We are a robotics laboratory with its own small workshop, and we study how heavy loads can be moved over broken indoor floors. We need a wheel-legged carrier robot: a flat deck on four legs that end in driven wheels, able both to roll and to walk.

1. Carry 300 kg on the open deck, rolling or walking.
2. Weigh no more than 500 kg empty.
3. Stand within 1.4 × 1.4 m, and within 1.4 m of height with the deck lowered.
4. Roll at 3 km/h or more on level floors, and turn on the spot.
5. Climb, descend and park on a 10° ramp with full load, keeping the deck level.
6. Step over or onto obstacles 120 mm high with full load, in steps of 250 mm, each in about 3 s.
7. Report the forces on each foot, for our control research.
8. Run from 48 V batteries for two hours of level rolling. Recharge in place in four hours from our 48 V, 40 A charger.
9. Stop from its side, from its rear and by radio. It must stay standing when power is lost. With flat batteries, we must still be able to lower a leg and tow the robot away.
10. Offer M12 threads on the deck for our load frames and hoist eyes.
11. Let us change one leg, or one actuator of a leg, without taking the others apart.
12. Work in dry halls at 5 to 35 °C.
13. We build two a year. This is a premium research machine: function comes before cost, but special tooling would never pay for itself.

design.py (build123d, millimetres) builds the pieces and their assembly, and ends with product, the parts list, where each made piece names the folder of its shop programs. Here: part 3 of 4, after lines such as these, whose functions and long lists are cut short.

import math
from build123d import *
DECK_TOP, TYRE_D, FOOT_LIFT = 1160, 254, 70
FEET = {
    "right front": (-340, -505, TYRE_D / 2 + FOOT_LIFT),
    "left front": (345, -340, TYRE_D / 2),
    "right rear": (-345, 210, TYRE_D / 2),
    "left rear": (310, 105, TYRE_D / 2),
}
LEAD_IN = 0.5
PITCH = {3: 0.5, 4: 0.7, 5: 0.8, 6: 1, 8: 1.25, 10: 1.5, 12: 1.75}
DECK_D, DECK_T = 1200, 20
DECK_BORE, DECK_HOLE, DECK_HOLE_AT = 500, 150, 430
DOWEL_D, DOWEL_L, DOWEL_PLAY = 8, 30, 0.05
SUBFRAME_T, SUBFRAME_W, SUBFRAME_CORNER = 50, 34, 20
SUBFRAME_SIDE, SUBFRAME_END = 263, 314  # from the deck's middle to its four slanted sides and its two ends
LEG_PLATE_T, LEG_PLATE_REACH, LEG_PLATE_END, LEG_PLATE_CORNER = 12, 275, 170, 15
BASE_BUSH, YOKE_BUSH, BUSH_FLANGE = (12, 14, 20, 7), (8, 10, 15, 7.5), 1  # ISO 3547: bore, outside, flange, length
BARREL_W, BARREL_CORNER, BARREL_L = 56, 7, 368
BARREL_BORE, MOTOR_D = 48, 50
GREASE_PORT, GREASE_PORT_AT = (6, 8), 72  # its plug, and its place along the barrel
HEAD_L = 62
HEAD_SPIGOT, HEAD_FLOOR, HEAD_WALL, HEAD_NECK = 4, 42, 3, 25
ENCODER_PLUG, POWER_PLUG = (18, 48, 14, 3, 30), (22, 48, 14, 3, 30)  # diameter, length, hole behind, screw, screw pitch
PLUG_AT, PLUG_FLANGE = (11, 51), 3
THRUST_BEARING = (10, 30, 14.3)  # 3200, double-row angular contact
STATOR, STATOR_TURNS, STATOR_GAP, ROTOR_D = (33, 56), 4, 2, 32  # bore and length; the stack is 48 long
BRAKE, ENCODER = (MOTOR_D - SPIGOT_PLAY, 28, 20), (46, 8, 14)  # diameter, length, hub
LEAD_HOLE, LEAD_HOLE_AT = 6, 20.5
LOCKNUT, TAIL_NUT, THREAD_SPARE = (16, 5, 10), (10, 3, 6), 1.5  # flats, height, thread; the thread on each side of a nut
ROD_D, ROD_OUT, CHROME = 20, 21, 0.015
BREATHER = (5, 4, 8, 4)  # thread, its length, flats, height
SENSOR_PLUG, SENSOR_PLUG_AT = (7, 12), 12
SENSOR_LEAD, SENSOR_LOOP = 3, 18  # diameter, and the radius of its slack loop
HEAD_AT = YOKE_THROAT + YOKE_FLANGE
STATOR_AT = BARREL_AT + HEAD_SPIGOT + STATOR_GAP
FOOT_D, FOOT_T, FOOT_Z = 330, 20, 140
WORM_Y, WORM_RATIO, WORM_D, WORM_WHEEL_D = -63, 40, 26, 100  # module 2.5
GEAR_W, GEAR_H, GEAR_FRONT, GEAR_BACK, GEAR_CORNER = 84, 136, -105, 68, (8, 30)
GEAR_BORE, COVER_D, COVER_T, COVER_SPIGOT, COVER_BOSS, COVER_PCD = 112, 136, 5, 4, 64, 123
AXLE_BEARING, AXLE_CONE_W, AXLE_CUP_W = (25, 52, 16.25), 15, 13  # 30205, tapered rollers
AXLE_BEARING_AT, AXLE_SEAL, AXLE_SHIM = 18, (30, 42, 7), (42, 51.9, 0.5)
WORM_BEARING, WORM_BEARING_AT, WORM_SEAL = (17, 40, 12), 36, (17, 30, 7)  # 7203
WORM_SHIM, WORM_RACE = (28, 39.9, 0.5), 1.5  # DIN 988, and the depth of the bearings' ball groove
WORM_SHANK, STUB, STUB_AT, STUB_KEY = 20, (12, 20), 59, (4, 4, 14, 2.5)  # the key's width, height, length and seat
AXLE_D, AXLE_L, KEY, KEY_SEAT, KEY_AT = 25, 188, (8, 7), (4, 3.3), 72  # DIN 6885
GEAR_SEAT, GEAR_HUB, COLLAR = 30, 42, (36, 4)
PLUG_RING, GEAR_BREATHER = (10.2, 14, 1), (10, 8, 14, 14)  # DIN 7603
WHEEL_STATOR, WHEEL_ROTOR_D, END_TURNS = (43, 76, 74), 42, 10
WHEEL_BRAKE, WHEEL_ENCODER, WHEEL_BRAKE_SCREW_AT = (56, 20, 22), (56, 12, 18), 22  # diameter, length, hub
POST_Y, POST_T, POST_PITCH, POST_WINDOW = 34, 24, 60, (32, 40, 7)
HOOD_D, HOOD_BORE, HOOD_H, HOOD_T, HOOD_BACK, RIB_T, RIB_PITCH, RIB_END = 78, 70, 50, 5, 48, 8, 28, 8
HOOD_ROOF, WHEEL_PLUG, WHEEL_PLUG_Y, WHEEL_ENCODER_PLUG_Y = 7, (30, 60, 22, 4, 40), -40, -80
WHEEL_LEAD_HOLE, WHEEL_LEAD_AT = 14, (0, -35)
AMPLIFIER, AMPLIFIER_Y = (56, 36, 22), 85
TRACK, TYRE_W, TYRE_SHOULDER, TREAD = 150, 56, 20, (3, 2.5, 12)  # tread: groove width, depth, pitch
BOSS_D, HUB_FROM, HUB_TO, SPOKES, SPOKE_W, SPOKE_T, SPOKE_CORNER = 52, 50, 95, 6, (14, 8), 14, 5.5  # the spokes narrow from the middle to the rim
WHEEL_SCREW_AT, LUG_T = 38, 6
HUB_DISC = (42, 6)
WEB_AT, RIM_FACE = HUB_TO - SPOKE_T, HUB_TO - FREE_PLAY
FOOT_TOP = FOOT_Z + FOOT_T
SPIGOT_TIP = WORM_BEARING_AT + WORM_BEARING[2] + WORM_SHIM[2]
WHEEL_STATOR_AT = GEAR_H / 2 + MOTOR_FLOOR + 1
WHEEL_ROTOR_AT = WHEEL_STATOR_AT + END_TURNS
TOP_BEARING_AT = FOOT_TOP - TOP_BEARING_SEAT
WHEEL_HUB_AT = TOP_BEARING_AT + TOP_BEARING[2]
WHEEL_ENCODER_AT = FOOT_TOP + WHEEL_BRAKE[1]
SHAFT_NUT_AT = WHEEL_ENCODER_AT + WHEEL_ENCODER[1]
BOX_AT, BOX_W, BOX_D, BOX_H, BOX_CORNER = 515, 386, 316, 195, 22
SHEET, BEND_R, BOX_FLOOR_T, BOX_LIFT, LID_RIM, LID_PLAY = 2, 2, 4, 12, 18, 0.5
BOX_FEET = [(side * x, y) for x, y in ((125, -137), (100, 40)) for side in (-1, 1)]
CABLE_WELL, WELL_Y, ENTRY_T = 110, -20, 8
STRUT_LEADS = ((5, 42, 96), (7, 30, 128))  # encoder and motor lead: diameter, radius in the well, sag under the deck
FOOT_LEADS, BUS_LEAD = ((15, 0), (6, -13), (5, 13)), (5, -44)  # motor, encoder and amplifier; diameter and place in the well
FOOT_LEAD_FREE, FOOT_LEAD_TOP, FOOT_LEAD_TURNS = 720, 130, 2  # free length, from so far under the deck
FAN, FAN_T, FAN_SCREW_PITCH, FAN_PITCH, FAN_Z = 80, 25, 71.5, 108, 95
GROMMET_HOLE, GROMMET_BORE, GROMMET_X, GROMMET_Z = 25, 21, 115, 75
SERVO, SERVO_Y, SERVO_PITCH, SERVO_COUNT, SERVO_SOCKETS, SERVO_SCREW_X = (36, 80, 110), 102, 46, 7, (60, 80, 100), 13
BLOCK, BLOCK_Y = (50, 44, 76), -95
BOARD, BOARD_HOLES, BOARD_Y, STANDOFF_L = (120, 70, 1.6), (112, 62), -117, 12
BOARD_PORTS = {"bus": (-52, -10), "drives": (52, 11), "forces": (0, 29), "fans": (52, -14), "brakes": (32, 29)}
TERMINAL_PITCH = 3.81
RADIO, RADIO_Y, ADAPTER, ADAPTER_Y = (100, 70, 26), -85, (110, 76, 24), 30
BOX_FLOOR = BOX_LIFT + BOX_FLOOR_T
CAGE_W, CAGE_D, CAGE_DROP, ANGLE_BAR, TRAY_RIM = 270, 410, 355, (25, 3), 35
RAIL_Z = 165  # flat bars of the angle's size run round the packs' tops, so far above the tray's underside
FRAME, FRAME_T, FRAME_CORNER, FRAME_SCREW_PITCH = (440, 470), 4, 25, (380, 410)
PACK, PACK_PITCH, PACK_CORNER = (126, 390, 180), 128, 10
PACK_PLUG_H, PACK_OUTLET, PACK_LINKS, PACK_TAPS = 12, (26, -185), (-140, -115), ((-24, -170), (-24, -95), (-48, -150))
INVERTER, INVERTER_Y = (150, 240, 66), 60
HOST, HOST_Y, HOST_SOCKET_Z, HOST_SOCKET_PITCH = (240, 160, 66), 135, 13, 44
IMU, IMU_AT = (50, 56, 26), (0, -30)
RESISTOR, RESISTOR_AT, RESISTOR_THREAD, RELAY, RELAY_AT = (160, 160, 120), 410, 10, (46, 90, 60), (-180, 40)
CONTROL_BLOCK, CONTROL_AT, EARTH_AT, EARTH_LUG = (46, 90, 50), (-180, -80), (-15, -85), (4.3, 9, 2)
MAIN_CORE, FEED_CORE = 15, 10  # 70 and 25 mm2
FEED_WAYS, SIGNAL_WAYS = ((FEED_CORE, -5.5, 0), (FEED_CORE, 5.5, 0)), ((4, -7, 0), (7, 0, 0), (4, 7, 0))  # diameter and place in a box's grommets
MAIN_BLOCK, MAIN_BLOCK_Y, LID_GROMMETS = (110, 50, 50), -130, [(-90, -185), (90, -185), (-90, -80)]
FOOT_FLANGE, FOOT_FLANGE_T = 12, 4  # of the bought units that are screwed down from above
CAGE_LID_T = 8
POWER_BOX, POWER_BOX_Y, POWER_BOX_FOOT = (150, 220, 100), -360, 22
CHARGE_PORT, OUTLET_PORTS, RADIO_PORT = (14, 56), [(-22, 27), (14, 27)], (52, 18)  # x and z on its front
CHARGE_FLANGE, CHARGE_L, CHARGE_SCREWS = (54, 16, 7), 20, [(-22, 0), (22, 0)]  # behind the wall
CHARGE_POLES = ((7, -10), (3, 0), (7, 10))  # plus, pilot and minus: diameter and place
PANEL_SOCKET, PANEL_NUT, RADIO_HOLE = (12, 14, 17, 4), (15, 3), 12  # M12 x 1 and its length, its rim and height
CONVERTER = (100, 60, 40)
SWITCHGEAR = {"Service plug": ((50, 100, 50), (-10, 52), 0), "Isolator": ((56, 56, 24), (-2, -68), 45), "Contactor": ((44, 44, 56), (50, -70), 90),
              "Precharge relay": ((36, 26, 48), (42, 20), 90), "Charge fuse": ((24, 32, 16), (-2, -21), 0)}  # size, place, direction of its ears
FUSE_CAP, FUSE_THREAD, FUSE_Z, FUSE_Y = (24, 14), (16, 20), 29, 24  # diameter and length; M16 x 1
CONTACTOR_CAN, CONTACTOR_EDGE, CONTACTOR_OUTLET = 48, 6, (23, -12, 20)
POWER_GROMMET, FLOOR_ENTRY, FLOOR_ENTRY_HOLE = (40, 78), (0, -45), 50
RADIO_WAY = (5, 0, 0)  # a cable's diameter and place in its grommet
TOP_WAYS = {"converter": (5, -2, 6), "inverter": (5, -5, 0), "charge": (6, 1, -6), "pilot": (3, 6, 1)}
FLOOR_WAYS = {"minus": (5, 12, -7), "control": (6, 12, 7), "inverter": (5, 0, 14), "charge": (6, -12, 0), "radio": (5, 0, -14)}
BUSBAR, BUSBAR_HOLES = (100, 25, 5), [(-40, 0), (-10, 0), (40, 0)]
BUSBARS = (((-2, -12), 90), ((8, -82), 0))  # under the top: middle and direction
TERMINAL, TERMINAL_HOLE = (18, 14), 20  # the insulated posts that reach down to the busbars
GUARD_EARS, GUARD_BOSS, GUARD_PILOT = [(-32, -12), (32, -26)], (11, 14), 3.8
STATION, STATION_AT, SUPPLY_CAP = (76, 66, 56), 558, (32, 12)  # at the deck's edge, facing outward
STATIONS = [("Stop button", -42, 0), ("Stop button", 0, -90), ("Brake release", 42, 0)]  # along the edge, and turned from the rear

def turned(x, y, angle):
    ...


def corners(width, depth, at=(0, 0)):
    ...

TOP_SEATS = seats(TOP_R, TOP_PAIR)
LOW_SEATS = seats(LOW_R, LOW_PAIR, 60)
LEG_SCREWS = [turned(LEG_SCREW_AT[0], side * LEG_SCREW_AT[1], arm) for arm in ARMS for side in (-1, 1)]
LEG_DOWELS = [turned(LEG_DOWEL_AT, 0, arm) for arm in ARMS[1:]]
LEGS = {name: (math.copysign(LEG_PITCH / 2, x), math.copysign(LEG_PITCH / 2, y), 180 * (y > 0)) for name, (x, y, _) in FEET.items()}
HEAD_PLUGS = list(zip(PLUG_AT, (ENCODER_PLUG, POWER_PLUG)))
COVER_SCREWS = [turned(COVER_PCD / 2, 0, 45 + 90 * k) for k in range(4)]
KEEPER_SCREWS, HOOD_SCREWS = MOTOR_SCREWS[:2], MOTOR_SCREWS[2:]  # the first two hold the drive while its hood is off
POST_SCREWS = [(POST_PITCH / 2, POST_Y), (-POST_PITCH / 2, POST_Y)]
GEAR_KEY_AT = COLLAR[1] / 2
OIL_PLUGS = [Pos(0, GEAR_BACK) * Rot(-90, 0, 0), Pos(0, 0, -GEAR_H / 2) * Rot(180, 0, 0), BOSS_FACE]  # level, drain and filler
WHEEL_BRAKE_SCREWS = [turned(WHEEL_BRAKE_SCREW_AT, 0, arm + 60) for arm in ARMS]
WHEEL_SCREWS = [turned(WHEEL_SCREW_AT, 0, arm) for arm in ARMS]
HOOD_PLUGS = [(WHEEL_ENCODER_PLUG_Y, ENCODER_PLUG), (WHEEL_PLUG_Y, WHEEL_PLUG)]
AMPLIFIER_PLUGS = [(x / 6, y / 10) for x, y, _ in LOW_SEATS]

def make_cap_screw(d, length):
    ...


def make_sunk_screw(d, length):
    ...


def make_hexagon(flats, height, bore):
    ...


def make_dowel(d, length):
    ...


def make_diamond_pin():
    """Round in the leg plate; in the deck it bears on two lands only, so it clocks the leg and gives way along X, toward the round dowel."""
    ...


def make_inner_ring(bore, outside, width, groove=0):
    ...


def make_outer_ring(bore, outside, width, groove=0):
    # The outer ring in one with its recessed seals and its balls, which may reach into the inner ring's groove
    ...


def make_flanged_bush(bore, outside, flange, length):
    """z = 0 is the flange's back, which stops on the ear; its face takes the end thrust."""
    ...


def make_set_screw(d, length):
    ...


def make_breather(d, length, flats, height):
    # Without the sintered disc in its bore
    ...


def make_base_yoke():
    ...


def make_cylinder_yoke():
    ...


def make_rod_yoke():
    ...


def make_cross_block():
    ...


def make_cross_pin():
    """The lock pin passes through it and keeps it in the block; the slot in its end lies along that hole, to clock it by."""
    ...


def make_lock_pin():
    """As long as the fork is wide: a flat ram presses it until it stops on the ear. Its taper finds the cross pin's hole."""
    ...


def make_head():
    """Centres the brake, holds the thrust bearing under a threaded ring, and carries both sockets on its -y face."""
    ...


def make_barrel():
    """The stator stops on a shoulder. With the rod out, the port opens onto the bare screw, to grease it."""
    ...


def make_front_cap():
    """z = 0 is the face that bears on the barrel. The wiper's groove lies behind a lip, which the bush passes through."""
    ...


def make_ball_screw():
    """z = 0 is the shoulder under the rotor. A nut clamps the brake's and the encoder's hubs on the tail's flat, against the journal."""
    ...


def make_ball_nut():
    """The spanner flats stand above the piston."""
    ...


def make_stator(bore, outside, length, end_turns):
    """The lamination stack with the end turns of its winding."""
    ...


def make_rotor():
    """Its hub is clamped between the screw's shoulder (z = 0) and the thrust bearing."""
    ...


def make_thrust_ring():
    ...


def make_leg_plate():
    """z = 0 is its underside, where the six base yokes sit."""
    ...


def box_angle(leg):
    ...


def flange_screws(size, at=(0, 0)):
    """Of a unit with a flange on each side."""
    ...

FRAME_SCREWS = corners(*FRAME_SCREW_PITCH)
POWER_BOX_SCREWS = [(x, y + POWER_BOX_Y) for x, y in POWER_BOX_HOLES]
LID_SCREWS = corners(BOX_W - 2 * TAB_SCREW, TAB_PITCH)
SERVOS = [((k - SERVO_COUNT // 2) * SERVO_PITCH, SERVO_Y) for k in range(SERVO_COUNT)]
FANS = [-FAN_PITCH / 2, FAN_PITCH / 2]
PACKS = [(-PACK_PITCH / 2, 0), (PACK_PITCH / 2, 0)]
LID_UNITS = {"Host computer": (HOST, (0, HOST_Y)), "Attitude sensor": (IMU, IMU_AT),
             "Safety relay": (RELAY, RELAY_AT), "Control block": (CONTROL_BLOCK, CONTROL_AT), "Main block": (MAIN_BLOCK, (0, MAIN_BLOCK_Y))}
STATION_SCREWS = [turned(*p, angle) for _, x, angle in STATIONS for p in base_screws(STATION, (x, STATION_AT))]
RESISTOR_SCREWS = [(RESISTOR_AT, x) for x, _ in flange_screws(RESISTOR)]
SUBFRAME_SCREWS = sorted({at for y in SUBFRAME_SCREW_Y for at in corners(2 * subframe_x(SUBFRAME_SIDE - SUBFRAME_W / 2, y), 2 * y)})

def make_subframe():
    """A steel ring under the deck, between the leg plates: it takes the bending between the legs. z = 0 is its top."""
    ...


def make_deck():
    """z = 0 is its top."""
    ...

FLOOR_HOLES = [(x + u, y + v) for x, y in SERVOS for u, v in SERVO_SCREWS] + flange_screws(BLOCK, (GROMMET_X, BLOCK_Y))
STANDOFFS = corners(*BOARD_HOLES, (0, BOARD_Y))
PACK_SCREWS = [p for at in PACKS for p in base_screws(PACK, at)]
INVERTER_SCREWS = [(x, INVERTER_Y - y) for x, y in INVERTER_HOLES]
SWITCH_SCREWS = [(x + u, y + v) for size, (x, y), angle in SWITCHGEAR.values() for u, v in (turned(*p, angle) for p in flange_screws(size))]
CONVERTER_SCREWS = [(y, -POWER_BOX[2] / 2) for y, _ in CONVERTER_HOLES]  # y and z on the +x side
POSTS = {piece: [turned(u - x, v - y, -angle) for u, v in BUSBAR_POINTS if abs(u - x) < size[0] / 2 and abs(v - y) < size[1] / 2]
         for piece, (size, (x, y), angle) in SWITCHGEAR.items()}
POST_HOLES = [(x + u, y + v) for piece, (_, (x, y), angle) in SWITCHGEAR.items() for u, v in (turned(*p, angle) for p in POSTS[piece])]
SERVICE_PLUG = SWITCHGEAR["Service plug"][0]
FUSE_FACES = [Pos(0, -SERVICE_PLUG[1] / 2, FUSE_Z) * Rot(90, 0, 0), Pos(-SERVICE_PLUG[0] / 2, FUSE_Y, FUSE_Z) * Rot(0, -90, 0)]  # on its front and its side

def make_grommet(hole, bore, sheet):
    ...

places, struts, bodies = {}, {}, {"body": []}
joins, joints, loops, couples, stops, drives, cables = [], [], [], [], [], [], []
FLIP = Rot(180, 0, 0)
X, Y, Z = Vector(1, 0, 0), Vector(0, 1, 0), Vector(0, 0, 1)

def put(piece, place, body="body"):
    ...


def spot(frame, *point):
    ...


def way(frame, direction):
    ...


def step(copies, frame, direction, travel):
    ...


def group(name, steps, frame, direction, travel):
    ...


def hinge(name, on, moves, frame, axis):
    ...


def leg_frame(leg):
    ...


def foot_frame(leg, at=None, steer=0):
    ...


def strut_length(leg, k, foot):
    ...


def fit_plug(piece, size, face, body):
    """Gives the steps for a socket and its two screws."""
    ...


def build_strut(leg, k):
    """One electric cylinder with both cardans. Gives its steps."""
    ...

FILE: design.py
def build_foot(leg):
    """The wheel drive under its foot plate. Gives the steps for the drive, and those for the wheels."""
    foot, wheel, spindle = f"{leg} foot", f"{leg} wheel", f"{leg} worm"
    frame = foot_frame(leg)
    on_worm = lambda z: frame * Pos(0, WORM_Y, z)
    axle_frame = frame * Rot(0, 90, 0) * Rot(0, 0, 180)
    housing, plate = put("Gear housing", frame, foot), put("Foot plate", frame, foot)
    worm, stub_key = put("Worm", on_worm(0), spindle), put("Worm key", on_worm(STUB_AT + STUB[1] / 2) * Pos(STUB[0] / 2 - STUB_KEY[3], 0), spindle)
    lower, upper = ([put("Worm bearing outer", on_worm(z), foot), put("Worm bearing inner", on_worm(z), spindle)] for z in (-WORM_BEARING_AT - WORM_BEARING[2], WORM_BEARING_AT))
    joins.append([upper[1], worm, "press"])
    axle, worm_wheel = put("Axle", axle_frame, wheel), put("Worm wheel", axle_frame, wheel)

    def keys(piece, place, d):
        return [step(put(piece, place * Rot(0, 0, angle) * Pos(d / 2 - KEY_SEAT[0], 0), wheel), place * Rot(0, 0, angle), X, 8) for angle in (0, 180)]

    # Both cones are pressed onto the axle on the bench, each by its own face; the covers only slide over the cups.
    axle_steps = [{"put": [axle]}, *keys("Gear key", axle_frame * Pos(0, 0, GEAR_KEY_AT), GEAR_SEAT), step(worm_wheel, frame, X, 130)]
    cover_steps, wheel_steps = {}, []
    for side, end in ((1, axle_frame), (-1, axle_frame * FLIP)):
        on_axle = lambda z: end * Pos(0, 0, z)
        cover = put("Gear cover", end, foot)
        seal = put("Axle seal", on_axle(GEAR_W / 2 + COVER_T - 2 - AXLE_SEAL[2]), foot)
        shim = put("Axle shim", on_axle(AXLE_BEARING_AT + AXLE_BEARING[2]), foot)  # picked to centre the worm wheel, with 0.02 to 0.05 of preload
        cup, cone = put("Axle bearing outer", on_axle(AXLE_BEARING_AT), foot), put("Axle bearing inner", on_axle(AXLE_BEARING_AT), wheel)
        screws = [put("Cover screw", on_axle(GEAR_W / 2 + COVER_T) * Pos(*p), foot) for p in COVER_SCREWS]
        sleeve = put("Seal sleeve", on_axle(AXLE_BEARING_AT + AXLE_CONE_W), wheel)
        hub, rim = put("Hub", end, wheel), put("Rim", end, wheel)
        band, tyre = (put(piece, on_axle(TRACK / 2), wheel) for piece in ("Steel band", "Tyre"))
        wheel_screws = [put("Wheel screw", on_axle(WEB_AT + LUG_T) * Pos(*p), wheel) for p in WHEEL_SCREWS]  # at 25 N m they carry 300 N m by friction
        disc, bolt = put("Hub disc", on_axle(HUB_TO), wheel), put("Hub bolt", on_axle(HUB_TO + HUB_DISC[1]), wheel)
        joins.extend([[seal, cover, "press"], [cone, axle, "press"], [band, rim, "press"]])  # the band's fit holds 420 N m without the knurl
        axle_steps.append(step([cup, cone], end, Z, 85))
        cover_steps[side] = [*group(f"{leg} cover {side}", [{"put": [cover]}, step(seal, end, -Z, 35), step(shim, end, -Z, 20)], end, Z, 90), step(screws, end, Z, 20)]
        wheel_steps += [step(sleeve, end, Z, 70), *keys("Hub key", on_axle(KEY_AT), AXLE_D), step(hub, end, Z, 50),
                        *group(f"{leg} wheel {side}", [{"put": [rim]}, step([band, tyre], end, -Z, 60)], end, Z, 60),
                        step(wheel_screws, end, Z, 20), step(disc, end, Z, 10), step(bolt, end, Z, 30)]
    # The worm wheel goes in first, and turns while the worm is run down into mesh.
    steps = [{"put": [housing]}, step(lower, frame, Z, 130), *cover_steps[-1], *group(f"{leg} axle", axle_steps, frame, X, 150), *cover_steps[1],
             *group(f"{leg} worm shaft", [{"put": [worm]}, step(upper, frame, Z, 50), step(stub_key, frame, X, 6)], frame, Z, 130)]
    for face in (frame * place for place in OIL_PLUGS):
        steps += [step(put("Plug ring", face, foot), face, Z, 5), step(put("Oil plug", face * Pos(0, 0, PLUG_RING[2]), foot), face, Z, 15)]
    breather = put("Gear breather", frame * Pos(0, 0, GEAR_H / 2), foot)

    motor_housing, post = put("Motor housing", on_worm(0), foot), put("Post", frame * Pos(0, POST_Y), foot)
    seal = put("Worm seal", on_worm(SPIGOT_TIP + 2), foot)
    shim = put("Worm shim", on_worm(SPIGOT_TIP - WORM_SHIM[2]), foot)  # picked for no end play when cold
    stator, rotor = put("Wheel stator", on_worm(WHEEL_STATOR_AT), foot), put("Wheel rotor", on_worm(WHEEL_ROTOR_AT), spindle)
    shaft, nut = put("Motor shaft", on_worm(0), spindle), put("Locknut", on_worm(SHAFT_NUT_AT), spindle)
    bearing = [put("Motor bearing outer", on_worm(TOP_BEARING_AT), foot), put("Motor bearing inner", on_worm(TOP_BEARING_AT), spindle)]
    brake = [put("Wheel brake", on_worm(FOOT_TOP), foot), put("Wheel brake hub", on_worm(WHEEL_HUB_AT), spindle)]
    encoder = [put("Wheel encoder", on_worm(WHEEL_ENCODER_AT), foot), put("Wheel encoder hub", on_worm(WHEEL_ENCODER_AT), spindle)]
    brake_screws = [put("Wheel brake screw", on_worm(SHAFT_NUT_AT) * Pos(*p), foot) for p in WHEEL_BRAKE_SCREWS]
    hood = put("Hood", frame * Pos(0, 0, FOOT_TOP), foot)
    plug_steps = [s for piece, (y, size) in zip(("Encoder plug", "Wheel plug"), HOOD_PLUGS) for s in fit_plug(piece, size, frame * Pos(0, y, FOOT_TOP + HOOD_H), foot)]
    screws = [put(piece, frame * Pos(*p, FOOT_TOP + HOOD_T), foot) for piece, points in (("Motor screw", HOOD_SCREWS), ("Post screw", POST_SCREWS)) for p in points]
    keepers = [put("Keeper screw", frame * Pos(*p, FOOT_TOP), foot) for p in KEEPER_SCREWS]
    amplifier = put("Bridge amplifier", frame * Pos(0, AMPLIFIER_Y, FOOT_TOP), foot)
    amplifier_screws = [put("Flange screw", frame * Pos(*p, FOOT_TOP + FOOT_FLANGE_T), foot) for p in flange_screws(AMPLIFIER, (0, AMPLIFIER_Y))]
    joins.extend([[seal, motor_housing, "press"], [stator, motor_housing, "glue"], [rotor, shaft, "glue"]])
    steps += [
        step(breather, frame, Z, 15), step(shim, frame, Z, 40),
        *group(f"{leg} motor", [{"put": [motor_housing]}, step(seal, frame, -Z, 15), step(stator, frame, Z, 80)], frame, Z, 40),
        *group(f"{leg} rotor", [{"put": [shaft]}, step(rotor, frame, Z, 120)], frame, Z, 100),
        step(post, frame, Z, 10), step(plate, frame, Z, 70), step(keepers, frame, Z, 105), step(bearing, frame, Z, 50), step(brake, frame, Z, 45), step(encoder, frame, Z, 25),
        step(brake_screws, frame, Z, 45), step(nut, frame, Z, 10), step(hood, frame, Z, 45), step(screws, frame, Z, 115), *plug_steps,
        step(amplifier, frame, Z, 10), step(amplifier_screws, frame, Z, 15),
    ]
    hinge(wheel, foot, wheel, Pos(FEET[leg]), X)
    hinge(spindle, foot, spindle, on_worm(0), Z)
    couples.append({"follows": spindle, "drive": wheel, "ratio": WORM_RATIO, "between": [worm, worm_wheel], "unit": True})
    # 3.8 N m (9.6 peak) at 3000 rpm through 40:1, 72% efficient in its bath of polyglycol oil (VG 460); from rest the peak is about 200 N m.
    # Level floors take under 20 N m. Rated torque at full speed is a duty of 15 minutes: the drive derates on the stator's thermistor.
    # The controller takes the torque back when a strut's force sensor passes 3.5 kN.
    # The four 0.7 N m brakes give 1.45 kN at the tyres through the worms (61% efficient backward). Laden, a 10 degree slope pulls with 1.3 kN,
    # and the trailing wheels lift at 2.3 kN, or at 1.7 kN with the leading feet 100 mm inboard.
    drives.append({"joint": wheel, "by": [stator, rotor], "rated": 109, "peak": 275, "speed": 450, "brake": True})
    return steps, wheel_steps


def build_leg(leg):
    """A leg is built on the bench between its two plates, and goes under the deck as a unit."""
    frame, foot = leg_frame(leg), foot_frame(leg)
    plate = put("Leg plate", frame * Pos(0, 0, -LEG_PLATE_T))
    dowels = [put(piece, frame * Pos(*p, -LEG_PLATE_T)) for piece, p in zip(("Leg dowel", "Diamond pin"), LEG_DOWELS)]
    joins.extend([dowel, plate, "press"] for dowel in dowels)
    steps = [{"put": [plate]}, step(dowels, frame, Z, 30)]
    for k, (x, y, _) in enumerate(TOP_SEATS):
        steps += group(f"{leg} strut {k + 1}", build_strut(leg, k), frame, -Z, 5)
        steps.append(step(put("Upper yoke screw", frame * Pos(x, y)), frame, Z, 25))
    drive_steps, wheel_steps = build_foot(leg)
    steps += group(f"{leg} drive", drive_steps, frame, -Z, 80)
    steps.append(step([put("Lower yoke screw", foot * Pos(x, y, FOOT_Z) * FLIP, f"{leg} foot") for x, y, _ in LOW_SEATS], frame, -Z, 35))
    screws = [put("Leg screw", frame * Pos(*p, DECK_T)) for p in LEG_SCREWS]
    return [*group(f"{leg} leg", steps + wheel_steps, frame, -Z, 20), step(screws, frame, Z, 35), step(put("Deck grommet", frame * Pos(0, 0, -LEG_PLATE_T)), frame, Z, 45)]


def thread(male, d, pitch, start, end, at=(0, 0)):
    return {"male": male, "d": d, "pitch": pitch, "from": [*at, start], "to": [*at, end]}


def box_frame(leg):
    return Rot(0, 0, box_angle(leg)) * Pos(0, BOX_AT, DECK_TOP)

def fan_side(leg):
    """The fans of the front boxes face forward, those of the rear boxes back."""
    return 1 if LEGS[leg][0] * LEGS[leg][1] < 0 else -1


def build_box(leg):
    """A welded box with one leg's seven servo drives, its board and two fans."""
    frame, hand = box_frame(leg), fan_side(leg)
    wall, floor = put("Box wall" if hand > 0 else "Mirrored box wall", frame), put("Box floor", frame)
    lid, rim = put("Box lid", frame), put("Lid rim", frame)
    standoffs = [put("Standoff", frame * Pos(*p, BOX_LIFT)) for p in STANDOFFS]
    nuts = [put("Clinch nut", frame * Pos(*p, BOX_H - 2 * SHEET) * FLIP) for p in LID_SCREWS]
    well = put("Cable entry", frame * Pos(0, WELL_Y, BOX_LIFT) * Rot(0, 0, LEGS[leg][2] - box_angle(leg)))
    grommets = [put(piece, frame * Pos(side * GROMMET_X, -BOX_D / 2, GROMMET_Z) * Rot(-90, 0, 0)) for piece, side in (("Signal grommet", -1), ("Feed grommet", 1))]
    fan_frames = [frame * Pos(hand * (BOX_W / 2 - SHEET), y, FAN_Z) * Rot(0, -90 * hand, 0) for y in FANS]
    fans = [put("Fan", place) for place in fan_frames]
    fan_screws = [put("Fan screw", place * Pos(*p, -SHEET) * FLIP) for place in fan_frames for p in corners(FAN_SCREW_PITCH, FAN_SCREW_PITCH)]
    units = [put("Servo drive", frame * Pos(*p, BOX_FLOOR)) for p in SERVOS] + [put("Distribution block", frame * Pos(GROMMET_X, BLOCK_Y, BOX_FLOOR))]
    unit_screws = [put("Unit screw", frame * Pos(*p, BOX_FLOOR + FOOT_FLANGE_T)) for p in FLOOR_HOLES]
    board = put("Leg board", frame * Pos(0, BOARD_Y, BOX_LIFT + STANDOFF_L))
    board_screws = [put("Board screw", frame * Pos(*p, BOX_LIFT + STANDOFF_L + BOARD[2])) for p in STANDOFFS]
    spacers = [put("Box spacer", frame * Pos(*p)) for p in BOX_FEET]
    screws = [put("Box screw", frame * Pos(*p, BOX_FLOOR)) for p in BOX_FEET]
    lid_screws = [put("Unit screw", frame * Pos(*p, BOX_H)) for p in LID_SCREWS]
    joins.extend([[wall, floor, "weld"], [lid, rim, "weld"]])  # TIG, ground flush
    joins.extend([copy, sheet, "press"] for sheet, fitted in ((floor, [well, *standoffs]), (wall, nuts + grommets)) for copy in fitted)  # the grommets snap in behind a lip
    fitting = [{"put": [wall]}, step(nuts, frame, -Z, 5), step(floor, frame, -Z, 10), step(standoffs, frame, -Z, 15), step(well, frame, -Z, 15), step(grommets, frame, -Y, 10),
               step(fans, frame, -X * hand, 10), step(fan_screws, frame, X * hand, 15), step(units, frame, Z, BOX_H), step(unit_screws, frame, Z, 15),
               step(board, frame, Z, BOX_H), step(board_screws, frame, Z, 10)]
    steps = [step(spacers, frame, Z, 10), *group(f"{leg} box", fitting, frame, Z, 20), step(screws, frame, Z, BOX_H + 20),
             *group(f"{leg} lid", [{"put": [lid]}, step(rim, frame, -Z, 10)], frame, Z, 30), step(lid_screws, frame, Z, 15)]
    if leg == "left front":
        devices = [put(piece, frame * Pos(0, y, BOX_H)) for piece, y in (("Radio", RADIO_Y), ("Bus adapter", ADAPTER_Y))]
        joins.extend([device, lid, "glue"] for device in devices)  # foam tape
        steps.append(step(devices, frame, Z, 10))
    return steps


DECK_FRAME = Pos(0, 0, DECK_TOP)
LID_FRAME = DECK_FRAME * Pos(0, 0, FRAME_T + CAGE_LID_T)
POWER_FRAME = DECK_FRAME * Pos(0, POWER_BOX_Y, SHEET + POWER_BOX[2])
SWITCH_FRAMES = {piece: POWER_FRAME * Pos(*at) * Rot(0, 0, angle) for piece, (_, at, angle) in SWITCHGEAR.items()}
STATION_FRAMES = [DECK_FRAME * Rot(0, 0, angle) * Pos(x, STATION_AT) for _, x, angle in STATIONS]
PACK_TOP = SHEET + PACK[2] + PACK_PLUG_H - CAGE_DROP


def port_frame(port):
    """On the outside of the power box's front, with z pointing out."""
    return POWER_FRAME * Pos(port[0], -POWER_BOX[1] / 2, port[1] - POWER_BOX[2]) * Rot(90, 0, 0)


def build_deck():
    deck, frame = put("Deck", DECK_FRAME), put("Subframe", DECK_FRAME * Pos(0, 0, -DECK_T))
    return [{"put": [deck]}, step(frame, DECK_FRAME, -Z, 10), step([put("Subframe screw", DECK_FRAME * Pos(*p)) for p in SUBFRAME_SCREWS], DECK_FRAME, Z, 45)]


def build_power():
    """The battery cage with its lid, the power box, the braking resistor, the stop buttons and the brake release."""
    deck = DECK_FRAME
    frame, tray = put("Cage frame", deck), put("Tray", deck * Pos(0, 0, -CAGE_DROP))
    posts = [put("Cage post", deck * Pos(*p, -CAGE_DROP) * Rot(0, 0, 180 + 90 * k)) for k, p in enumerate(corners(CAGE_W, CAGE_D))]
    sides = [("End rail", CAGE_D), ("Side rail", CAGE_W)] * 2
    rails = [put(piece, deck * Rot(0, 0, 180 + 90 * k) * Pos(0, -across / 2, RAIL_Z - CAGE_DROP)) for k, (piece, across) in enumerate(sides)]
    joins.extend([post, other, "weld"] for k, post in enumerate(posts) for other in (frame, tray, rails[k], rails[k - 1]))  # MIG fillets and butts
    packs = [put("Battery pack", deck * Pos(*p, SHEET - CAGE_DROP)) for p in PACKS]
    pack_screws = [put("Pack screw", deck * Pos(*p, -CAGE_DROP) * FLIP) for p in PACK_SCREWS]
    steps = [*group("cage", [{"put": [frame]}, step(posts, deck, -Z, 10), step(rails, deck, -Z, RAIL_Z + 30), step(tray, deck, -Z, 30)], deck, Z, CAGE_DROP + 20),
             step(packs, deck, Z, CAGE_DROP + 20), step(pack_screws, deck, -Z, 20)]

    lid = put("Cage lid", deck * Pos(0, 0, FRAME_T))
    inverter = put("Inverter", deck * Pos(0, INVERTER_Y, FRAME_T) * FLIP)
    inverter_screws = [put("Inverter screw", LID_FRAME * Pos(*p)) for p in INVERTER_SCREWS]
    grommets = [put("Lid grommet", deck * Pos(*p, FRAME_T)) for p in LID_GROMMETS]
    units = [put(piece, LID_FRAME * Pos(*at)) for piece, (_, at) in LID_UNITS.items()]
    screws = [put("Flange screw", LID_FRAME * Pos(*p, FOOT_FLANGE_T)) for size, at in LID_UNITS.values() for p in flange_screws(size, at)]
    earth = deck * Pos(*EARTH_AT, FRAME_T) * FLIP
    lug, earth_screw = put("Earth lug", earth), put("Unit screw", earth * Pos(0, 0, EARTH_LUG[2]))
    fitting = [{"put": [lid]}, step(grommets, deck, Z, 10), step(lug, deck, -Z, 5), step(earth_screw, deck, -Z, 15), step(inverter, deck, -Z, 10),
               step(inverter_screws, deck, Z, 20), step(units, deck, Z, 10), step(screws, deck, Z, 15)]
    steps += [*group("cage lid", fitting, deck, Z, 80), step([put("Frame screw", LID_FRAME * Pos(*p)) for p in FRAME_SCREWS], deck, Z, 30)]

    width, _, height = POWER_BOX
    box = put("Power box", POWER_FRAME)
    grommet = put("Radio grommet", port_frame(RADIO_PORT) * FLIP)
    socket = put("Charge socket", port_frame(CHARGE_PORT) * Pos(0, 0, -SHEET))
    socket_screws = [put("Plug screw", port_frame(CHARGE_PORT) * Pos(*p)) for p in CHARGE_SCREWS]
    outlets = [put("Outlet socket", port_frame(port)) for port in OUTLET_PORTS]
    outlet_nuts = [put("Outlet socket nut", port_frame(port) * FLIP * Pos(0, 0, SHEET)) for port in OUTLET_PORTS]
    top_grommet = put("Grommet", POWER_FRAME * Pos(*POWER_GROMMET, -SHEET))
    nuts = [put("Clinch nut", POWER_FRAME * Pos(*p, -SHEET) * FLIP) for p in SWITCH_SCREWS]
    joins.extend([nut, box, "press"] for nut in nuts)
    converter = put("Converter", POWER_FRAME * Plane.YZ.offset(width / 2 - SHEET).location * Pos(0, -height / 2) * FLIP)
    converter_screws = [put("Unit screw", POWER_FRAME * Plane.YZ.offset(width / 2).location * Pos(*p)) for p in CONVERTER_SCREWS]
    units = [put(piece, place) for piece, place in SWITCH_FRAMES.items()]
    fuse_steps = [step(put("Control fuse", face), face, Z, 25) for face in (SWITCH_FRAMES["Service plug"] * place for place in FUSE_FACES)]
    screws = [put("Unit screw", POWER_FRAME * Pos(*p, FOOT_FLANGE_T)) for p in SWITCH_SCREWS]
    bars = [put("Busbar", POWER_FRAME * Pos(*at, -TERMINAL[1]) * Rot(0, 0, angle)) for at, angle in BUSBARS]
    bar_screws = [put("Busbar screw", POWER_FRAME * Pos(*p, -TERMINAL[1] - BUSBAR[2]) * FLIP) for p in POST_HOLES]
    cover, cover_screws = put("Busbar cover", POWER_FRAME), [put("Busbar cover screw", POWER_FRAME * Pos(*p)) for p in GUARD_EARS]
    floor, entry = put("Power box floor", deck * Pos(0, POWER_BOX_Y)), put("Floor grommet", deck * Pos(0, POWER_BOX_Y) * Pos(*FLOOR_ENTRY))
    joins.extend([[grommet, box, "press"], [top_grommet, box, "press"], [entry, floor, "press"]])
    fitting = [{"put": [box]}, step(nuts, deck, -Z, 5), step(grommet, deck, -Y, 10), step(top_grommet, deck, Z, 10),
               step(units, deck, Z, 20), step(screws, deck, Z, 15), step(bars, deck, -Z, 90), step(bar_screws, deck, -Z, 20),
               step(cover, deck, -Z, 100), step(cover_screws, deck, Z, 15), step(converter, deck, -Z, 90), step(converter_screws, deck, X, 15), *fuse_steps,
               step(socket, deck, Y, 10), step(socket_screws, deck, -Y, 15), step(outlets, deck, -Y, 20), step(outlet_nuts, deck, Y, 20)]
    steps += [*group("power box floor", [{"put": [floor]}, step(entry, deck, Z, 10)], deck, Z, 10), *group("power box", fitting, deck, Z, 20),
              step([put("Power box screw", deck * Pos(*p, 2 * SHEET)) for p in POWER_BOX_SCREWS], deck, Z, 20)]

    steps += [step(put("Brake resistor", deck * Pos(RESISTOR_AT, 0) * Rot(0, 0, 90)), deck, Z, 10),
              step([put("Flange screw", deck * Pos(*p, FOOT_FLANGE_T)) for p in RESISTOR_SCREWS], deck, Z, 15),
              step([put(piece, place) for (piece, _, _), place in zip(STATIONS, STATION_FRAMES)], deck, Z, 10),
              step([put("Stop button screw", deck * Pos(*p, -DECK_T) * FLIP) for p in STATION_SCREWS], deck, -Z, 30)]
    return steps


def tapped(screws, d=4):
    return [thread(False, d, PITCH[d], 0, 2.5 * d, at) for at in screws]


def post_threads(piece):
    return [thread(False, 8, PITCH[8], -TERMINAL[1], 0, at) for at in POSTS[piece]]


def fuse_threads():
    return [{"male": False, "d": FUSE_THREAD[0], "pitch": 1, "from": spot(face), "to": spot(face, 0, 0, -FUSE_THREAD[1] - THREAD_SPARE)} for face in FUSE_FACES]


# Supply rails
#   48 V motion, 300 A, 70 mm2 and 25 x 5 busbars: two packs in parallel (110 Ah) -> service plug with the 300 A fuse -> isolator -> contactor with precharge
#     -> main block -> 125 A fuse and 25 mm2 to the block in each box -> a fuse for each of its seven servo drives.
#     The main block's fifth way feeds the braking chopper: 800 W, and 4 kW for 5 s (lowering the laden deck returns 1.4 kW, a 10 degree descent 0.6 kW).
#   48 V charging, 40 A, 10 mm2: outside charger -> charge socket -> 50 A fuse -> busbar ahead of the isolator -> service plug -> packs.
#     The socket's pilot contact opens the contactor's coil circuit while a charger is plugged in.
#   24 V control, 20 A (335 W with all brakes lifted): isolator -> 20 A fuse -> converter -> control block -> safety relay, radio, attitude sensor and
#     the four leg boards (3.4 A each), which pass it on to fans, brakes and amplifiers. The converter also feeds two fused 2 A outlets in the power box's front.
#   230 V, 600 W: isolator -> 20 A fuse -> inverter, earthed to the cage lid -> host computer -> bus adapter (USB). Attitude sensor -> host (RS232).
# Each cylinder: motor (13 A, 25 A peak, 1.5 mm2), thermistor and brake by the large plug to its drive's motor socket, encoder by the small plug to the feedback socket.
# Each wheel: motor (30 A, 76 A peak, 6 mm2), thermistor and brake by the hood's large plug to the middle drive's motor socket, encoder by the small plug to the feedback socket.
# Force sensors -> amplifier on the foot -> leg board. Leg board -> drive bus and fans. Bus adapter -> CAN through the four boards.
# Side and rear stop buttons and the radio stop, in series on two channels -> safety relay.
#   Its instant contacts open the host's stop input and the RUN line: control block -> each leg board -> its processor and the quick-stop inputs of its seven drives.
#   The struts stop in 0.1 s; the wheels slow at 2 m/s2, with no more than 1.5 kN in all.
#   0.5 s later its delayed contacts drop the contactor and both enables, which sets all 28 brakes.
# Brake release, 24 V 2.9 A, from the control rail or, with dead packs, from an outside supply in its socket: key selector (run, or one of the legs; off run
#   it opens the stop circuit) -> hold-to-run button -> control block -> that leg's RELEASE line -> seven diodes on its board -> each brake's core at its motor socket.
#   This needs no drive, processor or 48 V. Idle cylinder drives short their motors, so a released strut gives way at a few mm/s; the wheel drives coast.
#   The worms hardly turn backward: for towing, the three screws come out of each wheel.
# The 48 V cores ahead of the boxes and converters are drawn singly; every other cable holds all its cores

RED, BLACK, EARTH = "red rubber", "black rubber", "#9cc030 rubber"
BUS, MOTOR, FEEDBACK = range(3)  # the sockets of a servo drive, from below


def via(frame, point, direction, body="body"):
    return [body, spot(frame, *point), way(frame, Vector(direction).normalized())]


def cable(d, *through, finish=BLACK):
    cables.append({"d": d, "finish": finish, "through": list(through)})


def hoop(frame, start, end, top):
    """Up from one terminal, and down onto another."""
    (x0, y0, _), (x1, y1, _) = start, end
    return [via(frame, start, Z), via(frame, ((x0 + x1) / 2, (y0 + y1) / 2, top), (x1 - x0, y1 - y0, 0)), via(frame, end, -Z)]


def slack_turns(start, end, angle, body):
    """Loose turns from a foot up to the deck: they hold the length that the leg needs at full stretch."""
    run, sweep = end - start, 2 * math.pi * FOOT_LEAD_TURNS
    radius = math.sqrt(FOOT_LEAD_FREE ** 2 - run.length ** 2) / sweep
    through = []
    for k in range(2, 4 * FOOT_LEAD_TURNS - 1):
        a = k * math.pi / 2
        aside, onward = turned(radius * math.sin(a), radius * (1 - math.cos(a)), angle), turned(radius * math.cos(a), radius * math.sin(a), angle)
        through.append(via(Pos(start + run * a / sweep), (*aside, 0), Vector(onward) + run / sweep, body if a < sweep / 2 else "body"))
    return through


def slack_loop(at, onward, body):
    """One loose ring that stands on a lead's way, heading onward; it draws smaller as the lead's ends part."""
    onward = onward.normalized()
    aside = onward.cross(Z).normalized()
    ring = Plane(at, x_dir=onward, z_dir=aside).location * Pos(0, SENSOR_LOOP)
    return [via(ring, (*turned(0, -SENSOR_LOOP, 90 * k), (k - 2) * SENSOR_LEAD / 2), turned(1, 0, 90 * k), body) for k in range(5)]


def servo_socket(slot, level, shift=0):
    return (SERVOS[slot][0] + shift, SERVO_Y - SERVO[1] / 2 - 8, BOX_FLOOR + SERVO_SOCKETS[level])


def board_port(name):
    x, y = BOARD_PORTS[name]
    return (x, y + BOARD_Y, BOX_LIFT + STANDOFF_L + BOARD[2])


def wire_leg(leg):
    top, box, foot, foot_body = leg_frame(leg), box_frame(leg), foot_frame(leg), f"{leg} foot"
    well_top, middle, amplifier_top = DECK_T + BOX_FLOOR + ENTRY_T, SERVO_COUNT // 2, FOOT_TOP + AMPLIFIER[2] + SENSOR_PLUG[1]
    across = sorted(range(6), key=lambda k: (box.inverse() * top * Pos(*TOP_SEATS[k][:2])).position.X)
    for k, slot in zip(across, [n for n in range(SERVO_COUNT) if n != middle]):
        case, rod = (f"{leg} {k + 1} {part}" for part in ("barrel", "rod"))
        head, sensor = struts[leg, k]
        radial = top * Rot(0, 0, math.degrees(math.atan2(TOP_SEATS[k][1], TOP_SEATS[k][0])))
        for (z, plug), level, (d, radius, sag) in zip(HEAD_PLUGS, (FEEDBACK, MOTOR), STRUT_LEADS):
            cable(d, via(head, (0, -BARREL_W / 2 - plug[1], z), -Y, case), via(radial, (radius + 35, 0, -sag), -X), via(radial, (radius, 0, 35 - sag), Z),
                  via(radial, (radius, 0, well_top), Z), via(box, servo_socket(slot, level), Y))
        # Inside the head: the stator with its thermistor, the brake and the encoder
        back, (encoder_z, power_z) = PLUG_FLANGE - LEAD_IN - BARREL_W / 2, PLUG_AT
        cable(3, via(head, (0, back, power_z - 3), (0, 1, 1.5), case), *(via(head, (0, -LEAD_HOLE_AT, z), Z, case) for z in (HEAD_L - 2, STATOR_AT - HEAD_AT)))
        cable(2, via(head, (0, back, power_z + 3), (0, 1, -1.5), case), via(head, (0, -LEAD_HOLE_AT - 1, HEAD_FLOOR + 1), -Z, case),
              via(head, (0, -BRAKE[0] * 3 / 8, HEAD_FLOOR - 12), (0, 1, -2), case))
        cable(3, *(via(head, (0, y, encoder_z), Y, case) for y in (back, -ENCODER[0] * 3 / 8)))
        (x, y, _), (u, v) = LOW_SEATS[k - 1], AMPLIFIER_PLUGS[k - 1]
        # The sensor's lead has a slack loop for the lower cardan's whole swing; from the motor's end of the foot it runs past the hood.
        start, end = via(sensor, (0, -ROD_D / 2 - SENSOR_PLUG[1], SENSOR_PLUG_AT), -Y, rod), via(foot, (u, AMPLIFIER_Y + v, amplifier_top), -Z, foot_body)
        run = Vector(end[1]) - Vector(start[1])
        at = Vector(spot(foot, x * 1.2, -20, FOOT_TOP + 90)) if y < 0 else Vector(start[1]) + run / 2
        cable(SENSOR_LEAD, start, *slack_loop(at, run, foot_body), end)

    # The wheel's motor and encoder cables and the amplifier's lead hang down the middle of the leg as one loom.
    roof, plug_top = FOOT_TOP + HOOD_H, FOOT_TOP + HOOD_H + WHEEL_PLUG[1]
    starts = ((0, WHEEL_PLUG_Y, plug_top), (0, WHEEL_ENCODER_PLUG_Y, roof + ENCODER_PLUG[1]), (0, AMPLIFIER_Y, amplifier_top))
    ends = ([via(box, servo_socket(middle, MOTOR), Y)], [via(box, servo_socket(middle, FEEDBACK), Y)], [via(box, (0, -55, 75), -Y), via(box, board_port("forces"), -Z)])
    for (d, x), start, end in zip(FOOT_LEADS, starts, ends):
        slack = slack_turns(Vector(spot(foot, x, WHEEL_PLUG_Y, plug_top)), Vector(spot(top, x, 0, -FOOT_LEAD_TOP)), LEGS[leg][2], foot_body)
        cable(d, via(foot, start, Z, foot_body), *slack, via(top, (x, 0, -FOOT_LEAD_TOP), Z), via(top, (x, 0, well_top), Z), *end)
    # Inside the hood: the stator's three cores, brake and encoder
    back = roof + LEAD_IN - PLUG_FLANGE
    cable(10, *(via(foot, (*WHEEL_LEAD_AT, z), -Z, foot_body) for z in (back, WHEEL_STATOR_AT + WHEEL_STATOR[2])))
    cable(2, via(foot, (6, WHEEL_LEAD_AT[1] - 1, back), -Z, foot_body), via(foot, (6, WHEEL_LEAD_AT[1] - 1, WHEEL_ENCODER_AT + 4), -Z, foot_body),
          via(foot, (6, WORM_Y + WHEEL_BRAKE[0] * 3 / 8, FOOT_TOP + WHEEL_BRAKE[1] / 2), (0, -1, -2), foot_body))
    cable(3, *(via(foot, (0, WHEEL_ENCODER_PLUG_Y + 3, z), -Z, foot_body) for z in (back, SHAFT_NUT_AT)))


def into_box(leg, shift=0):
    """Through the signal grommet to the board's bus terminal."""
    box = box_frame(leg)
    return [*(via(box, (shift - GROMMET_X, -BOX_D / 2 + y, GROMMET_Z), Y) for y in (-20, 10)), via(box, (-GROMMET_X + 30, BOARD_Y, GROMMET_Z), X), via(box, board_port("bus"), -Z)]


def backward(through):
    return [[body, point, [-v for v in direction]] for body, point, direction in through[::-1]]


def wire_box(leg):
    box, hand = box_frame(leg), fan_side(leg)
    for slot, (x, y) in enumerate(SERVOS):
        terminal = (GROMMET_X + x / 8, BLOCK_Y, BOX_FLOOR + BLOCK[2])
        cable(11 if slot == SERVO_COUNT // 2 else 7, *hoop(box, terminal, (x, y, BOX_FLOOR + SERVO[2] + 8), BOX_H - 15), finish=RED)
        if slot:
            start, end = servo_socket(slot, BUS, -5), servo_socket(slot - 1, BUS, 5)
            cable(5, via(box, start, -Y), via(box, ((start[0] + end[0]) / 2, start[1] - 18, start[2]), -X), via(box, end, Y))
        u, v, z = board_port("brakes")
        cable(2, via(box, (u + (slot - SERVO_COUNT // 2) * TERMINAL_PITCH, v, z), Z), via(box, servo_socket(slot, MOTOR, 7), Y), finish=RED)
    cable(5, via(box, board_port("drives"), Z), via(box, (80, -30, 75), Y), via(box, servo_socket(SERVO_COUNT - 1, BUS, 5), Y))
    for y in FANS:
        cable(3, via(box, board_port("fans"), Z), via(box, (hand * 60, -80, 125), (hand, 1, 0)), via(box, (hand * (BOX_W / 2 - SHEET - FAN_T), y - 30, FAN_Z + 30), X * hand))

    # Both cores of the feed from the main block, and from the control block 24 V with both enables, RUN and RELEASE
    x, y, _ = LEGS[leg]
    leads = [(SIGNAL_WAYS[1][0], BLACK, (CONTROL_AT[0] + x / 35, CONTROL_AT[1] + y / 12, CONTROL_BLOCK[2]), 125, into_box(leg))]
    for (_, shift, _), finish in zip(FEED_WAYS, (RED, BLACK)):
        u, v = turned(shift, 0, box_angle(leg))
        entry = [via(box, (GROMMET_X + shift, depth, GROMMET_Z), Y) for depth in (-BOX_D / 2 - 20, BLOCK_Y - BLOCK[1] / 2)]
        leads.append((FEED_CORE, finish, (x / 9 + u, MAIN_BLOCK_Y + y / 30 + v, MAIN_BLOCK[2]), 140, entry))
    for d, finish, start, rise, end in leads:
        goal = Vector(end[0][1]) - LID_FRAME.position - Vector(end[0][2]) * 60
        run = (goal.X - start[0], goal.Y - start[1], 0)
        cable(d, via(LID_FRAME, start, Z), via(LID_FRAME, (start[0] + run[0] / 2, start[1] + run[1] / 2, rise), run), *end, finish=finish)


def wire_deck():
    deck, lid, power = DECK_FRAME, LID_FRAME, POWER_FRAME
    service, _, contactor, relay, charge_fuse = SWITCH_FRAMES.values()
    block_top, (plus, minus, small) = MAIN_BLOCK[2], LID_GROMMETS
    converter_tap, inverter_tap, charge_tap = ((PACK_PITCH / 2 + x, y, PACK_TOP) for x, y in PACK_TAPS)

    def under_subframe(x):
        return via(deck, (x, SUBFRAME_W / 2 - SUBFRAME_END, -DECK_T - SUBFRAME_T - 16), Y)

    def top_of(piece, x=0, y=0):
        return (x, y, SWITCHGEAR[piece][0][2])

    def to_control_block(x, y):
        """Up through the lid's small grommet, and down onto the control block."""
        at = (small[0] + x, small[1] + y)
        return [via(deck, (*at, -5), Z), *hoop(lid, (*at, CONTROL_BLOCK[2]), (CONTROL_AT[0], CONTROL_AT[1] + 2 * y, CONTROL_BLOCK[2]), 95)]

    # 48 V motion rail
    for y, finish in zip(PACK_LINKS, (RED, BLACK)):
        cable(MAIN_CORE, *hoop(deck, (-PACK_PITCH / 2, y, PACK_TOP), (PACK_PITCH / 2, y, PACK_TOP), PACK_TOP + 64), finish=finish)
    cable(MAIN_CORE, via(deck, (*plus, PACK_TOP), Z), via(deck, (*plus, 40), Z), via(service, (0, SERVICE_PLUG[1] / 2 - 6, 26), -Y), finish=RED)
    cable(MAIN_CORE, via(deck, (*minus, PACK_TOP), Z), *hoop(lid, (*minus, block_top), (10, MAIN_BLOCK_Y + 16, block_top), block_top + 55))
    cable(MAIN_CORE, via(contactor, CONTACTOR_OUTLET, X), *(via(power, (65, y, CONTACTOR_OUTLET[2]), Y) for y in (0, 90)), via(power, (30, 170, 18), (-1, 2, 0)),
          via(lid, (0, MAIN_BLOCK_Y - 15, block_top), -Z))
    cable(10, via(lid, (50, MAIN_BLOCK_Y, block_top), Z), via(lid, (170, -80, 112), (2, 1, 0)), via(deck, (RESISTOR_AT - RESISTOR[1] / 2, -20, 70), X))

    def through_top(name):
        _, x, y = TOP_WAYS[name]
        return [via(power, (POWER_GROMMET[0] + x, POWER_GROMMET[1] + y, z), -Z) for z in (2, -SHEET - 2)]

    def through_floor(name, under):
        """Out of the power box, down through the deck's hole, and back under the subframe at x = under."""
        _, x, y = FLOOR_WAYS[name]
        return [*(via(deck, (FLOOR_ENTRY[0] + x, POWER_BOX_Y + FLOOR_ENTRY[1] + y, z), -Z) for z in (SHEET + 2, -DECK_T)), under_subframe(under)]

    def along_top(name, start):
        """Back over the power box's top from start, and down through its grommet."""
        _, x, y = TOP_WAYS[name]
        return [*(via(power, at, Y) for at in start), via(power, (POWER_GROMMET[0] + x - 4, POWER_GROMMET[1] + y - 18, 21), (1, 2, 0)), *through_top(name)]

    # Control supplies: plus from the contactor's inlet through the two fuses, minus from the packs
    converter = lambda y, z: (POWER_BOX[0] / 2 - SHEET - CONVERTER[2], y, z)
    inverter_front, inverter_z = INVERTER_Y - INVERTER[1] / 2, FRAME_T - INVERTER[2] / 2
    flank, fused_y = SERVICE_PLUG[0] / 2 - 2, POWER_GROMMET[1] - SWITCHGEAR["Service plug"][1][1]
    fused = lambda name: [via(service, (flank, fused_y + TOP_WAYS[name][2], 22), X), *through_top(name)]
    cable(7, via(contactor, (*turned(SWITCHGEAR["Contactor"][0][0] / 2, 0, 20), 32), turned(1, 0, 20)), via(service, (flank - 5, 8 - SERVICE_PLUG[1] / 2, 32), (-1, 2, 0)), finish=RED)
    cable(5, *fused("converter"), via(power, (POWER_GROMMET[0], CONVERTER[0] / 2, -36), -Y), finish=RED)
    cable(5, *fused("inverter"), via(power, (12, 50, -48), (-1, -2, -1)), via(power, (0, 0, -66), -Y), *through_floor("inverter", 0), via(deck, (0, -200, -55), Y),
          via(deck, (5, inverter_front, -50), Y), finish=RED)
    for port, y in zip(OUTLET_PORTS, (-18, -26)):
        cable(4, via(port_frame(port), (0, 0, -PANEL_SOCKET[1]), -Z), via(power, (port[0], y - 25, -58), Y), via(power, converter(y, -56), X))
    cable(5, via(power, converter(-45, -74), -X), *through_floor("minus", 40), via(deck, (40, -205, -50), Y), via(deck, converter_tap, -Z))
    cable(5, via(deck, inverter_tap, Z), via(deck, (inverter_tap[0], inverter_front, inverter_z), Y))
    cable(6, via(power, converter(-36, -74), -X), *through_floor("control", 28), via(deck, (-30, -170, -55), (-1, 3, 0)), *to_control_block(-4, 4))
    cable(4, via(deck, (EARTH_AT[0] - 25, inverter_front, -20), -Y), via(deck, (EARTH_AT[0] - EARTH_LUG[1] / 2, EARTH_AT[1], FRAME_T - EARTH_LUG[2]), X), finish=EARTH)
    socket = lambda k: ((k - 2) * HOST_SOCKET_PITCH, HOST_Y - HOST[1] / 2 - 6, HOST_SOCKET_Z)
    cable(6, via(deck, (-30, inverter_front, inverter_z - 20), -Y), via(deck, (-55, inverter_front - 26, inverter_z - 12), (-3, 0, 1)), via(deck, (small[0] + 4, small[1] + 4, -5), Z),
          via(lid, (small[0] + 4, small[1] + 4, 8), Z), via(lid, (small[0], -35, 40), Y), via(lid, socket(0), Y))
    cable(5, via(lid, socket(2), -Y), via(lid, (IMU_AT[0], IMU_AT[1] + IMU[1] / 2 + 10, IMU[2] / 2), -Y))
    cable(4, via(lid, (CONTROL_AT[0] + CONTROL_BLOCK[0] / 2, IMU_AT[1] - IMU[1] / 4, 25), X), via(lid, (IMU_AT[0] - IMU[0] / 2 - 10, IMU_AT[1] - IMU[1] / 4, IMU[2] * 2 / 3), X))

    # Charging: plus through its fuse, minus to the packs, and the pilot contact to the contactor's coil
    plus_pole, pilot_pole, minus_pole = (via(port_frame(CHARGE_PORT), (x, 0, -SHEET - CHARGE_L), Z) for _, x in CHARGE_POLES)
    cable(TOP_WAYS["charge"][0], via(charge_fuse, (9, 13, 11), (1, 1, 0)), *along_top("charge", [(21, 20, 12)]), via(power, (14, 54, -34), (-1, -1, -0.3)),
          via(power, (4, 10, -40), -Y), plus_pole, finish=RED)
    cable(FLOOR_WAYS["charge"][0], *backward([minus_pole]), via(power, (6, -58, -68), (-1, 0.5, -0.8)), *through_floor("charge", 14), via(deck, (16, -190, -45), Y),
          via(deck, charge_tap, -Z))
    cable(3, via(contactor, (*turned(SWITCHGEAR["Contactor"][0][0] / 2, 0, 30), 20), turned(1, 0, 30)), *along_top("pilot", [(24, 0, 21), (24, 36, 24)]),
          via(power, (24, 60, -30), (-1, -1, -0.3)), via(power, (16, 10, -36), -Y), pilot_pole)

    # Stop circuit: both buttons to the relay, and the relay to the host, the control block and the contactor. Brake release to the control block.
    rear_stop, side_stop, release = STATION_FRAMES
    back = lambda x=0: (x, -STATION[1] / 2, STATION[2] / 2)
    cable(6, via(rear_stop, back(-10), -Y), via(deck, (-70, 290, 30), (-1, -1, 0)), via(deck, (RELAY_AT[0], 170, 35), -Y), via(lid, (RELAY_AT[0], RELAY_AT[1] + RELAY[1] / 2, 27), -Y))
    cable(6, via(side_stop, (-STATION[0] / 2, -20, STATION[2] / 2), -X), via(deck, (480, 100, 20), -X), via(deck, (340, 100, 20), -X), via(deck, (200, 215, 36), (-1, 1, 0)),
          via(deck, (20, 420, 48), (-1, 1, 0)), via(rear_stop, back(10), Y))
    cable(4, via(lid, (RELAY_AT[0] + RELAY[0] / 2, RELAY_AT[1] - 30, 45), X), via(lid, (socket(1)[0] - 25, 0, 40), (2, 0, -1)), via(lid, socket(1), Y))
    cable(8, via(release, back(), -Y), via(deck, (-60, 280, 30), (-1, -1, 0)), via(deck, (RELAY_AT[0] + 40, 180, 35), -Y), via(lid, (RELAY_AT[0] + 36, 0, 20), -Y),
          via(lid, (CONTROL_AT[0] + CONTROL_BLOCK[0] / 2 + 26, CONTROL_AT[1] + 16, 14), -Y), via(lid, (CONTROL_AT[0] + CONTROL_BLOCK[0] / 2, CONTROL_AT[1] - 10, 14), -X))
    cable(6, via(lid, (RELAY_AT[0], RELAY_AT[1] - RELAY[1] / 2, 27), -Y), via(lid, (CONTROL_AT[0], CONTROL_AT[1] + CONTROL_BLOCK[1] / 2, 27), -Y))
    cable(5, via(lid, (CONTROL_AT[0], CONTROL_AT[1] - CONTROL_BLOCK[1] / 2, 40), -Y), via(deck, (-40, -205, 138), X),
          via(power, (42, 100, 38), -Y), via(relay, (SWITCHGEAR["Precharge relay"][0][0] / 2 - 1, 0, 38), -X))
    cable(5, *hoop(Pos(), spot(relay, *top_of("Precharge relay", -10)), spot(contactor, *top_of("Contactor")), power.position.Z + 88))

    # Radio and bus adapter on the left front box, and the CAN bus from board to board
    box, lead_z = box_frame("left front"), BOX_H + 12
    port = [via(port_frame(RADIO_PORT), (0, 0, z), -Z) for z in (2, -SHEET - 2)]
    cable(RADIO_WAY[0], via(box, (RADIO[0] / 2, RADIO_Y, lead_z), X), via(box, (BOX_W / 2, RADIO_Y - 15, lead_z), X), via(box, (BOX_W / 2 + 45, -45, FAN_Z), -Z),
          via(deck, (100, -515, 12), -X), *port, via(power, (22, -72, -74), (-2, 1, 0)), *through_floor("radio", -25), via(deck, (-45, -180, -62), (-1, 4, 0)), *to_control_block(-4, -4))
    for k, x, start in ((4, 0, (0, RADIO_Y - RADIO[1] / 2, lead_z)), (3, -45, (-45, ADAPTER_Y - ADAPTER[1] / 2, lead_z))):
        beside = [via(box, (-65, RADIO_Y, lead_z), -Y)] if x else []
        cable(4, via(box, start, -Y), *beside, via(box, (x, -BOX_D / 2 - 5, lead_z), -Y), via(lid, (socket(k)[0] + 25, -50, 90), (-1, 2, -2)), via(lid, socket(k), Y))
    top = leg_frame("left front")
    cable(BUS_LEAD[0], via(box, (0, ADAPTER_Y + ADAPTER[1] / 2, lead_z), Y), via(box, (20, BOX_D / 2 + 5, lead_z), Y), via(box, (75, BOX_D / 2 + 65, FAN_Z), -Z), via(top, (90, -235, -15), -Z),
          via(top, (40, -150, -70), Y), *(via(top, (0, BUS_LEAD[1], z), Z) for z in (-25, DECK_T + BOX_FLOOR + ENTRY_T)), via(box, (-10, -70, 110), (-1, -1, 0)), via(box, board_port("bus"), -Z))
    chain = ("left front", "left rear", "right rear", "right front")
    for here, there in zip(chain, chain[1:]):
        out, back = backward(into_box(here, SIGNAL_WAYS[0][1])), into_box(there, SIGNAL_WAYS[2][1])
        run = Vector(back[0][1]) - Vector(out[-1][1])
        cable(4, *out, via(Pos((Vector(out[-1][1]) + Vector(back[0][1])) / 2), (0, 0, 0), run), *back)


def stance(feet, steer=None):
    """The six strokes of each leg that put its axle at the given place, steered by the given angle."""
    return {f"{leg} {k + 1}.slide": strut_length(leg, k, foot_frame(leg, at, (steer or {}).get(leg, 0))) - strut_length(leg, k, foot_frame(leg))
            for leg, at in feet.items() for k in range(6)}


def foot_at(leg, forward=0, lift=0):
    return {leg: (LEGS[leg][0], LEGS[leg][1] - forward, TYRE_D / 2 + lift)}


if __name__ == "__main__":
    order = build_deck()
    for leg in FEET:
        order += build_leg(leg)
    order += build_power()
    for leg in FEET:
        order += build_box(leg)
        wire_leg(leg)
        wire_box(leg)
    wire_deck()

    def copies(piece, shape):
        return [place * shape for place in places[piece]]

    assembly = Compound(children=[
        *copies("Deck", make_deck()),  # Deck
        *copies("Subframe", make_subframe()),  # Subframe
        *copies("Subframe screw", make_cap_screw(10, 40)),  # Subframe screw
        *copies("Leg plate", make_leg_plate()),  # Leg plate

        *copies("Leg dowel", make_dowel(DOWEL_D, DOWEL_L)),  # Leg dowel
        *copies("Diamond pin", make_diamond_pin()),  # Diamond pin
        *copies("Leg screw", make_cap_screw(8, 30)),  # Leg screw
        *copies("Deck grommet", make_grommet(DECK_HOLE, DECK_HOLE - 6, LEG_PLATE_T + DECK_T)),  # Deck grommet
        *copies("Upper yoke screw", make_sunk_screw(10, 20)),  # Upper yoke screw
        *copies("Lower yoke screw", make_sunk_screw(10, 30)),  # Lower yoke screw
        *copies("Base yoke", make_base_yoke()),  # Base yoke
        *copies("Cylinder yoke", make_cylinder_yoke()),  # Cylinder yoke
        *copies("Rod yoke", make_rod_yoke()),  # Rod yoke
        *copies("Cross block", make_cross_block()),  # Cross block
        *copies("Cross pin", make_cross_pin()),  # Cross pin
        *copies("Lock pin", make_lock_pin()),  # Lock pin
        *copies("Base bush", make_flanged_bush(*BASE_BUSH)),  # Base bush
        *copies("Yoke bush", make_flanged_bush(*YOKE_BUSH)),  # Yoke bush
        *copies("Head", make_head()),  # Head
        *copies("Barrel", make_barrel()),  # Barrel
        *copies("Front cap", make_front_cap()),  # Front cap
        *copies("Tie screw", make_cap_screw(4, 80)),  # Tie screw
        *copies("Cap screw", make_cap_screw(4, 12)),  # Cap screw
        *copies("Grease plug", make_set_screw(*GREASE_PORT)),  # Grease plug
        *copies("Breather", make_breather(*BREATHER)),  # Breather
        *copies("Cylinder stator", make_stator(STATOR[0], MOTOR_D, STATOR[1], STATOR_TURNS)),  # Cylinder stator
        *copies("Cylinder rotor", make_rotor()),  # Cylinder rotor
        *copies("Thrust bearing outer", make_outer_ring(*THRUST_BEARING)),  # Thrust bearing outer
        *copies("Thrust bearing inner", make_inner_ring(*THRUST_BEARING)),  # Thrust bearing inner
        *copies("Thrust ring", make_thrust_ring()),  # Thrust ring
        *copies("Locknut", make_hexagon(*LOCKNUT)),  # Locknut
        *copies("Tail nut", make_hexagon(*TAIL_NUT)),  # Tail nut
        *copies("Ball screw", make_ball_screw()),  # Ball screw
        *copies("Ball nut", make_ball_nut()),  # Ball nut
